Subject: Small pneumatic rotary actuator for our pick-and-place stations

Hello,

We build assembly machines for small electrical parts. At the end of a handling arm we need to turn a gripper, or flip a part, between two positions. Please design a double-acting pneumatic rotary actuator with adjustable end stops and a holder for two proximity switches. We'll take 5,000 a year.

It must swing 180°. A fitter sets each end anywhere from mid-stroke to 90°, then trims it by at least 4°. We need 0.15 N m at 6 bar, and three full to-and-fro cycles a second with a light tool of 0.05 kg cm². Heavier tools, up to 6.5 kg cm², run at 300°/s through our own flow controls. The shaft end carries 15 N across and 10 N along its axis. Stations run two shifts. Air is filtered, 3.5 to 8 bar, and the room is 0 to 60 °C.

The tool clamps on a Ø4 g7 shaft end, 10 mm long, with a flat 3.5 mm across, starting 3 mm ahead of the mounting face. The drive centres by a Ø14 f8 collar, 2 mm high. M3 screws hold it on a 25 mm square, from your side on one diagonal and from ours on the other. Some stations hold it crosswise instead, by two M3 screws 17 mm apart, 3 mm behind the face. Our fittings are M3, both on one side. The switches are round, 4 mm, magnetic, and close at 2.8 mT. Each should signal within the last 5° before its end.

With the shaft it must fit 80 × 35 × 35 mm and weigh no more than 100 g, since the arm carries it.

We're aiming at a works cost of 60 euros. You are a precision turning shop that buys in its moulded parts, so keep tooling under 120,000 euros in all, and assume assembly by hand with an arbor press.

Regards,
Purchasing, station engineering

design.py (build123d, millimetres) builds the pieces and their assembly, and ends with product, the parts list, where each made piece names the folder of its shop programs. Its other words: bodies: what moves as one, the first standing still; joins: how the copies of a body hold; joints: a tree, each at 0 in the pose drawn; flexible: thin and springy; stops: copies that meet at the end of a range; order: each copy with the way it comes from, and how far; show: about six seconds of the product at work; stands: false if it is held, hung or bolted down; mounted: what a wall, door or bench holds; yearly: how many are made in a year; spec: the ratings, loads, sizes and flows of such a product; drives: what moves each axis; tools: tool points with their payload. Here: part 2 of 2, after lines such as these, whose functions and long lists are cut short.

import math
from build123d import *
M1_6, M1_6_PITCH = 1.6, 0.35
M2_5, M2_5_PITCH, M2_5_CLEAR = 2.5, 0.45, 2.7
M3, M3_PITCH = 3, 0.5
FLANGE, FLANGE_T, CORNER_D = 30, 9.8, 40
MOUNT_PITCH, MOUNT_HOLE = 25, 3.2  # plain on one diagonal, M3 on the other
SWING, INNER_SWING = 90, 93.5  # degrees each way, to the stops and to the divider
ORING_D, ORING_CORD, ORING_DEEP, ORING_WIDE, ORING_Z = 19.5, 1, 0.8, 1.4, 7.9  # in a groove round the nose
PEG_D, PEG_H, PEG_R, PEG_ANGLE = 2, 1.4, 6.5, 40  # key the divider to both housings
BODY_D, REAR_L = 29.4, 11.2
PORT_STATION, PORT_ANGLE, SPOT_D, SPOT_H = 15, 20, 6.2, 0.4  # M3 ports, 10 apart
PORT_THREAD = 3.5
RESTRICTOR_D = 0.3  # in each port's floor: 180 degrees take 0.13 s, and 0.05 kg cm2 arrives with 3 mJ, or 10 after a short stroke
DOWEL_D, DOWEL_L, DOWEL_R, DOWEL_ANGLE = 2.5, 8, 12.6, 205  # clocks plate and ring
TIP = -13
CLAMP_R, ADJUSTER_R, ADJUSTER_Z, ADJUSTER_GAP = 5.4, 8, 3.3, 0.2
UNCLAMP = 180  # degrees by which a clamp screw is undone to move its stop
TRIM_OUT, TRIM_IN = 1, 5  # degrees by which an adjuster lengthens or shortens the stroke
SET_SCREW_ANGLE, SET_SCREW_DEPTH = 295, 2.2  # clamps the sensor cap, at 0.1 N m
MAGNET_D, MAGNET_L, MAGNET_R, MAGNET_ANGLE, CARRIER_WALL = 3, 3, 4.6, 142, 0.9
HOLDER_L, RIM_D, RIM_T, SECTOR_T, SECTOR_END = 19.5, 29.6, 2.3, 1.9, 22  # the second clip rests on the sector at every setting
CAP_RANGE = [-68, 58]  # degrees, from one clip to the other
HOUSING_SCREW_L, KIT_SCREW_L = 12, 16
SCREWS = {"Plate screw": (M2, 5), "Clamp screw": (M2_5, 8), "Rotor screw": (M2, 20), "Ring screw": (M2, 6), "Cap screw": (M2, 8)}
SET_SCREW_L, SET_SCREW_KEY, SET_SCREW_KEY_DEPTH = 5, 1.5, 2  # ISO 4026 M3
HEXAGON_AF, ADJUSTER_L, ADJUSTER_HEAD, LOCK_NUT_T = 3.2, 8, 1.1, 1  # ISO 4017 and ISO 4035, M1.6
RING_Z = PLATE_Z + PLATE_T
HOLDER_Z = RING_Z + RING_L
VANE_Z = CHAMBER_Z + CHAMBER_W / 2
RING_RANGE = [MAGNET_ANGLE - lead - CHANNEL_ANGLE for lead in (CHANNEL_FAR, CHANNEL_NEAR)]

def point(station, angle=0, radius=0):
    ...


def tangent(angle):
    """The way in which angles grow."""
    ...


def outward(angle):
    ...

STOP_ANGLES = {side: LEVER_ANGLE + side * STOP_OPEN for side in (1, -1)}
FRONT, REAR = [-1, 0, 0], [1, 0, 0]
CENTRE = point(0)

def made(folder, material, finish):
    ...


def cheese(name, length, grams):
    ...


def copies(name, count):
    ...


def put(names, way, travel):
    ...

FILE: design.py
def stop_joints(k, side):
    """A stop is unclamped and swung along its slot; then its lock nut is backed off, and its adjuster trims the stroke."""
    inward = [-side * v for v in tangent(STOP_ANGLES[side])]
    thread = {"type": "screw", "at": point(RING_Z + ADJUSTER_Z, STOP_ANGLES[side], ADJUSTER_R), "axis": inward, "pitch": M1_6_PITCH}
    turn_out, turn_in = (round(360 * ADJUSTER_R * math.tan(math.radians(trim)) / M1_6_PITCH) for trim in (TRIM_OUT, TRIM_IN))
    return [
        {"name": f"stop {k} setting", "type": "hinge", "on": "housing", "moves": f"stop {k}", "at": point(RING_Z), "axis": REAR,
         "range": sorted((0, -side * SWING)), "holds_by": [f"Stop-{k}", "Stop plate-1"], "after": {f"stop {k} clamp": -UNCLAMP}},
        {"name": f"stop {k} clamp", "type": "screw", "on": f"stop {k}", "moves": f"clamp {k}", "at": point(RING_Z, STOP_ANGLES[side], CLAMP_R),
         "axis": FRONT, "pitch": M2_5_PITCH, "range": [-UNCLAMP, 0]},
        {"name": f"stop {k} trim", **thread, "on": f"stop {k}", "moves": f"adjuster {k}", "range": [-turn_out, turn_in],
         "after": {f"stop {k} lock": -turn_in}},
        {"name": f"stop {k} lock", **thread, "on": f"adjuster {k}", "moves": f"lock nut {k}", "range": [-turn_in, 0]},
    ]


def channel_joint(k, turn, holds_by):
    """Ring and cap each turn once their own screws are eased."""
    return {"name": f"channel {k} setting", "type": "hinge", "on": "housing", "moves": f"channel {k}", "at": point(HOLDER_Z), "axis": REAR,
            "range": turn, "holds_by": holds_by}


def stop_group(k, side):
    before, behind = ([way * side * v for v in tangent(STOP_ANGLES[side])] for way in (-1, 1))
    return {"group": f"stop {k}", "steps": [{"put": [f"Stop-{k}"]}, put(f"Adjuster-{k}", before, 10), put(f"Lock nut-{k}", behind, 6)]}


# Supply: filtered air, 3.5 to 8 bar, 1 cm3 a stroke, from the machine's 5/2 valve to the two M3 ports; its dump valve is
# the emergency stop. The drive has no rails, boards or cables: the 24 V switches for the two channels are sold separately.
product = {
    "name": "Pneumatic vane swivel drive, size 6, 180 degrees, with adjustable stops and sensor holder",
    "yearly": 5000,
    "pieces": {
        "Front housing": made("front_housing", "aluminium 6061-T6", "anodised aluminium"),
        "Rear housing": made("rear_housing", "aluminium 6061-T6", "anodised aluminium"),
        "Shaft": made("shaft", "stainless steel 17-4PH", "stainless steel"),  # bar bought aged, X5CrNiCuNb16-4+P1070
        "Vane core": made("vane_core", "PA6-GF30", "dark grey plastic"),
        "Vane seal": made("vane_seal", "TPU", "#d9a441 plastic"),
        "Divider core": made("divider_core", "PA6-GF30", "dark grey plastic"),
        "Divider seal": made("divider_seal", "TPU", "#d9a441 plastic"),
        "Stop plate": made("stop_plate", "free-cutting steel 11SMnPb30", "zinc steel"),
        "Stop lever": made("stop_lever", "case-hardening steel 16MnCr5", "zinc steel"),
        "Buffer": made("buffer", "TPU", "#d9a441 plastic"),
        "Stop": made("stop", "case-hardening steel 16MnCr5", "zinc steel"),
        "Slot nut": made("slot_nut", "sintered steel", "zinc steel"),
        "Stop ring": made("stop_ring", "aluminium 6061-T6", "anodised aluminium"),
        "Adapter": made("adapter", "stainless steel 303", "stainless steel"),
        "Magnet carrier": made("magnet_carrier", "PA6-GF30", "black plastic"),
        "Sensor ring": made("sensor_ring", "PA6-GF30", "#38393a plastic"),
        "Sensor cap": made("sensor_cap", "PA6-GF30", "#38393a plastic"),
        "Clip": made("clip", "stainless steel 304", "stainless steel"),
        "Front bearing outer": {"bought": "BEARING 685"},
        "Front bearing inner": {"bought": "BEARING 685"},
        "Rear bearing outer": {"bought": "BEARING 684"},
        "Rear bearing inner": {"bought": "BEARING 684"},
        "Joint seal": {"bought": f"ORING {ORING_D}x{ORING_CORD}", "material": "TPU"},
        "Shim": {"bought": "shim ring 4 x 6 x 0.2, steel", "material": "steel strip, cold rolled", "finish": "steel", "grams": 0.025},
        "Circlip": {"bought": "shaft circlip DIN 471 4 x 0.4, groove 3.8 x 0.5", "material": "spring steel",
                    "finish": "blackened spring steel", "grams": 0.043, "flexible": True},
        "Dowel": {"bought": f"ISO2338 {DOWEL_D}x{DOWEL_L}"},
        "Magnet": {"bought": f"MAGNET {MAGNET_D}x{MAGNET_L}"},
        "Washer": {"bought": "large washer 2.2 x 7 x 0.8, DIN 9021, A2", "material": "stainless steel 304", "finish": "stainless steel", "grams": 0.2},
        "Adjuster": {"bought": f"ISO4017 M{M1_6}x{ADJUSTER_L}", "finish": "zinc steel"},
        "Set screw": {"bought": f"ISO4026 M{M3}x{SET_SCREW_L}", "finish": "zinc steel"},
        "Lock nut": {"bought": f"ISO4035 M{M1_6}", "finish": "zinc steel"},
        "Housing screw": cheese("hexalobular cheese head screw ISO 14580", HOUSING_SCREW_L, 0.35),
        "Kit screw": cheese("slotted cheese head screw ISO 1207", KIT_SCREW_L, 0.42),
        **{name: {"bought": f"ISO4762 M{d}x{length}", "finish": "zinc steel"} for name, (d, length) in SCREWS.items()},  # class 12.9
    },
    "bodies": {
        "housing": ["Front housing-1"],
        "rotor": ["Shaft-1", "Front bearing inner-1", "Rear bearing inner-1", "Shim-1", "Circlip-1", "Vane core-1", "Vane seal-1",
                  "Stop lever-1", "Buffer-1", "Adapter-1", "Magnet carrier-1", "Magnet-1", "Washer-1", "Rotor screw-1"],
        **{f"stop {k}": [f"Stop-{k}", f"Slot nut-{k}"] for k in (1, 2)},
        **{f"clamp {k}": [f"Clamp screw-{k}"] for k in (1, 2)},
        **{f"adjuster {k}": [f"Adjuster-{k}"] for k in (1, 2)},
        **{f"lock nut {k}": [f"Lock nut-{k}"] for k in (1, 2)},
        "channel 1": ["Sensor ring-1"],
        "channel 2": ["Sensor cap-1"],
    },
    "joins": [
        ["Front bearing outer-1", "Front housing-1", "press"], ["Front bearing inner-1", "Shaft-1", "press"],
        ["Rear bearing outer-1", "Rear housing-1", "press"], ["Vane core-1", "Shaft-1", "press"], ["Stop lever-1", "Shaft-1", "press"],
        ["Vane seal-1", "Vane core-1", "overmould"], ["Divider seal-1", "Divider core-1", "overmould"], ["Buffer-1", "Stop lever-1", "overmould"],
        ["Dowel-1", "Stop plate-1", "press"], ["Dowel-2", "Rear housing-1", "press"],
        ["Magnet-1", "Magnet carrier-1", "glue"], ["Magnet carrier-1", "Adapter-1", "glue"],
    ],
    "joints": [
        {"name": "swivel", "type": "hinge", "on": "housing", "moves": "rotor", "at": CENTRE, "axis": REAR, "range": [-SWING, SWING]},
        *stop_joints(1, 1),
        *stop_joints(2, -1),
        channel_joint(1, RING_RANGE, ["Sensor ring-1", "Clip-1"]),
        channel_joint(2, CAP_RANGE, ["Sensor cap-1", "Set screw-1"]),
    ],
    "stops": [
        {"joint": "swivel", "at": SWING, "between": ["Buffer-1", "Adjuster-1"]},
        {"joint": "swivel", "at": -SWING, "between": ["Buffer-1", "Adjuster-2"]},
    ],
    # Torques at the shaft at 6 and 8 bar, after the lips' friction
    "drives": [{"joint": "swivel", "by": ["Rear housing-1", "Vane core-1"], "rated": 0.15, "peak": 0.2, "speed": 1080, "brake": False}],
    # The payload is the 15 N that the shaft bears across; along it, 10 N. The full speed holds to 0.05 kg cm2. A larger inertia takes
    # flow controls in the ports, set so that it arrives with 10 mJ at most: 6.5 kg cm2 at 300 degrees a second.
    "tools": [{"on": "Shaft-1", "at": point(TIP), "payload_kg": 1.5}],
    # No press force passes through balls: each bearing ring is pushed on its own face, and vane and lever go on with the shaft's tip on the anvil.
    "order": [
        {"put": ["Front housing-1"]},
        {"group": "shaft", "steps": [{"put": ["Shaft-1"]}, put(["Front bearing outer-1", "Front bearing inner-1"], REAR, 38)]},
        put("@shaft", FRONT, 38),
        {"group": "vane", "steps": [{"put": ["Vane core-1"]}, put("Vane seal-1", REAR, 12)]},  # moulded on, not slid on
        put("@vane", REAR, 30),
        {"group": "divider", "steps": [{"put": ["Divider core-1"]}, put("Divider seal-1", REAR, 12)]},  # moulded on too
        put("@divider", REAR, 30),
        {"group": "rear housing", "steps": [
            {"put": ["Rear housing-1"]}, put(["Rear bearing outer-1", "Rear bearing inner-1"], REAR, 6), put("Dowel-2", FRONT, 10),
            put("Joint seal-1", FRONT, 5)]},
        put("@rear housing", REAR, 30),
        put(copies("Housing screw", 4), REAR, 16),
        put("Shim-1", REAR, 15),
        put("Circlip-1", REAR, 15),
        stop_group(1, 1),
        stop_group(2, -1),
        {"group": "stop kit", "steps": [
            {"put": ["Stop plate-1"]}, put("Dowel-1", REAR, 8), put("@stop 1", REAR, 8), put("@stop 2", REAR, 8),
            put(copies("Clamp screw", 2), REAR, 10), put(copies("Slot nut", 2), FRONT, 5)]},
        put("@stop kit", REAR, 16),
        put(copies("Plate screw", 2), REAR, 14),
        {"group": "lever", "steps": [{"put": ["Stop lever-1"]}, put("Buffer-1", REAR, 6)]},  # moulded on too
        put("@lever", REAR, 10),
        {"group": "magnet", "steps": [{"put": ["Adapter-1"]}, put("Magnet carrier-1", REAR, 8), put("Magnet-1", REAR, 6)]},
        put("@magnet", REAR, 8),
        put("Washer-1", REAR, 4),
        put("Rotor screw-1", REAR, 22),
        put("Stop ring-1", REAR, 30),
        put(copies("Kit screw", 2), REAR, 20),
        put("Sensor cap-1", REAR, 24),
        put("Set screw-1", outward(SET_SCREW_ANGLE), 7),
        put("Sensor ring-1", REAR, 22),
        put(copies("Clip", 2), REAR, 20),
        put(["Ring screw-1", "Cap screw-1"], REAR, 24),
    ],
    "show": [
        {"move": {"swivel": SWING}, "seconds": 0.6},
        {"move": {"swivel": -SWING}, "seconds": 1.2},
        {"move": {"swivel": SWING}, "seconds": 1.2},
        {"move": {"swivel": -SWING}, "seconds": 1.2},
        {"move": {"swivel": SWING}, "seconds": 1.2},
        {"move": {"swivel": 0}, "seconds": 0.6},
    ],
    "stands": False,
    "mounted": ["Front housing-1"],
    "spec": {
        "size": [HOLDER_Z + HOLDER_L - TIP, FLANGE, FLANGE],
        "grams": 85,
        "mates": [["Rear housing-1", "M3"], ["Front housing-1", f"holes {MOUNT_PITCH}"]],
        "work": [{"drive": "swivel", "by": "fluid", "out": "swivel", "travel": 2 * SWING, "newtons": 150, "rated": 195}],
        "loads": [{"on": "Shaft-1", "newtons": 15, "way": [0, 0, -1], "at": point(TIP)},
                  {"on": "Shaft-1", "newtons": 10, "way": FRONT, "at": point(TIP)},
                  {"joint": "swivel", "newton_metres": 0.7}, {"in": "Rear housing-1", "bar": 8}],
        # Each port fills and empties its own closed chamber, in which "out" lies
        "flows": [{"of": "air", "bar": 8, "in": point(PORT_STATION, side * PORT_ANGLE, BODY_D / 2 - PORT_THREAD / 2),
                   "out": point(VANE_Z, side * 120, PEG_R), "bore": RESTRICTOR_D} for side in (1, -1)],
    },
}
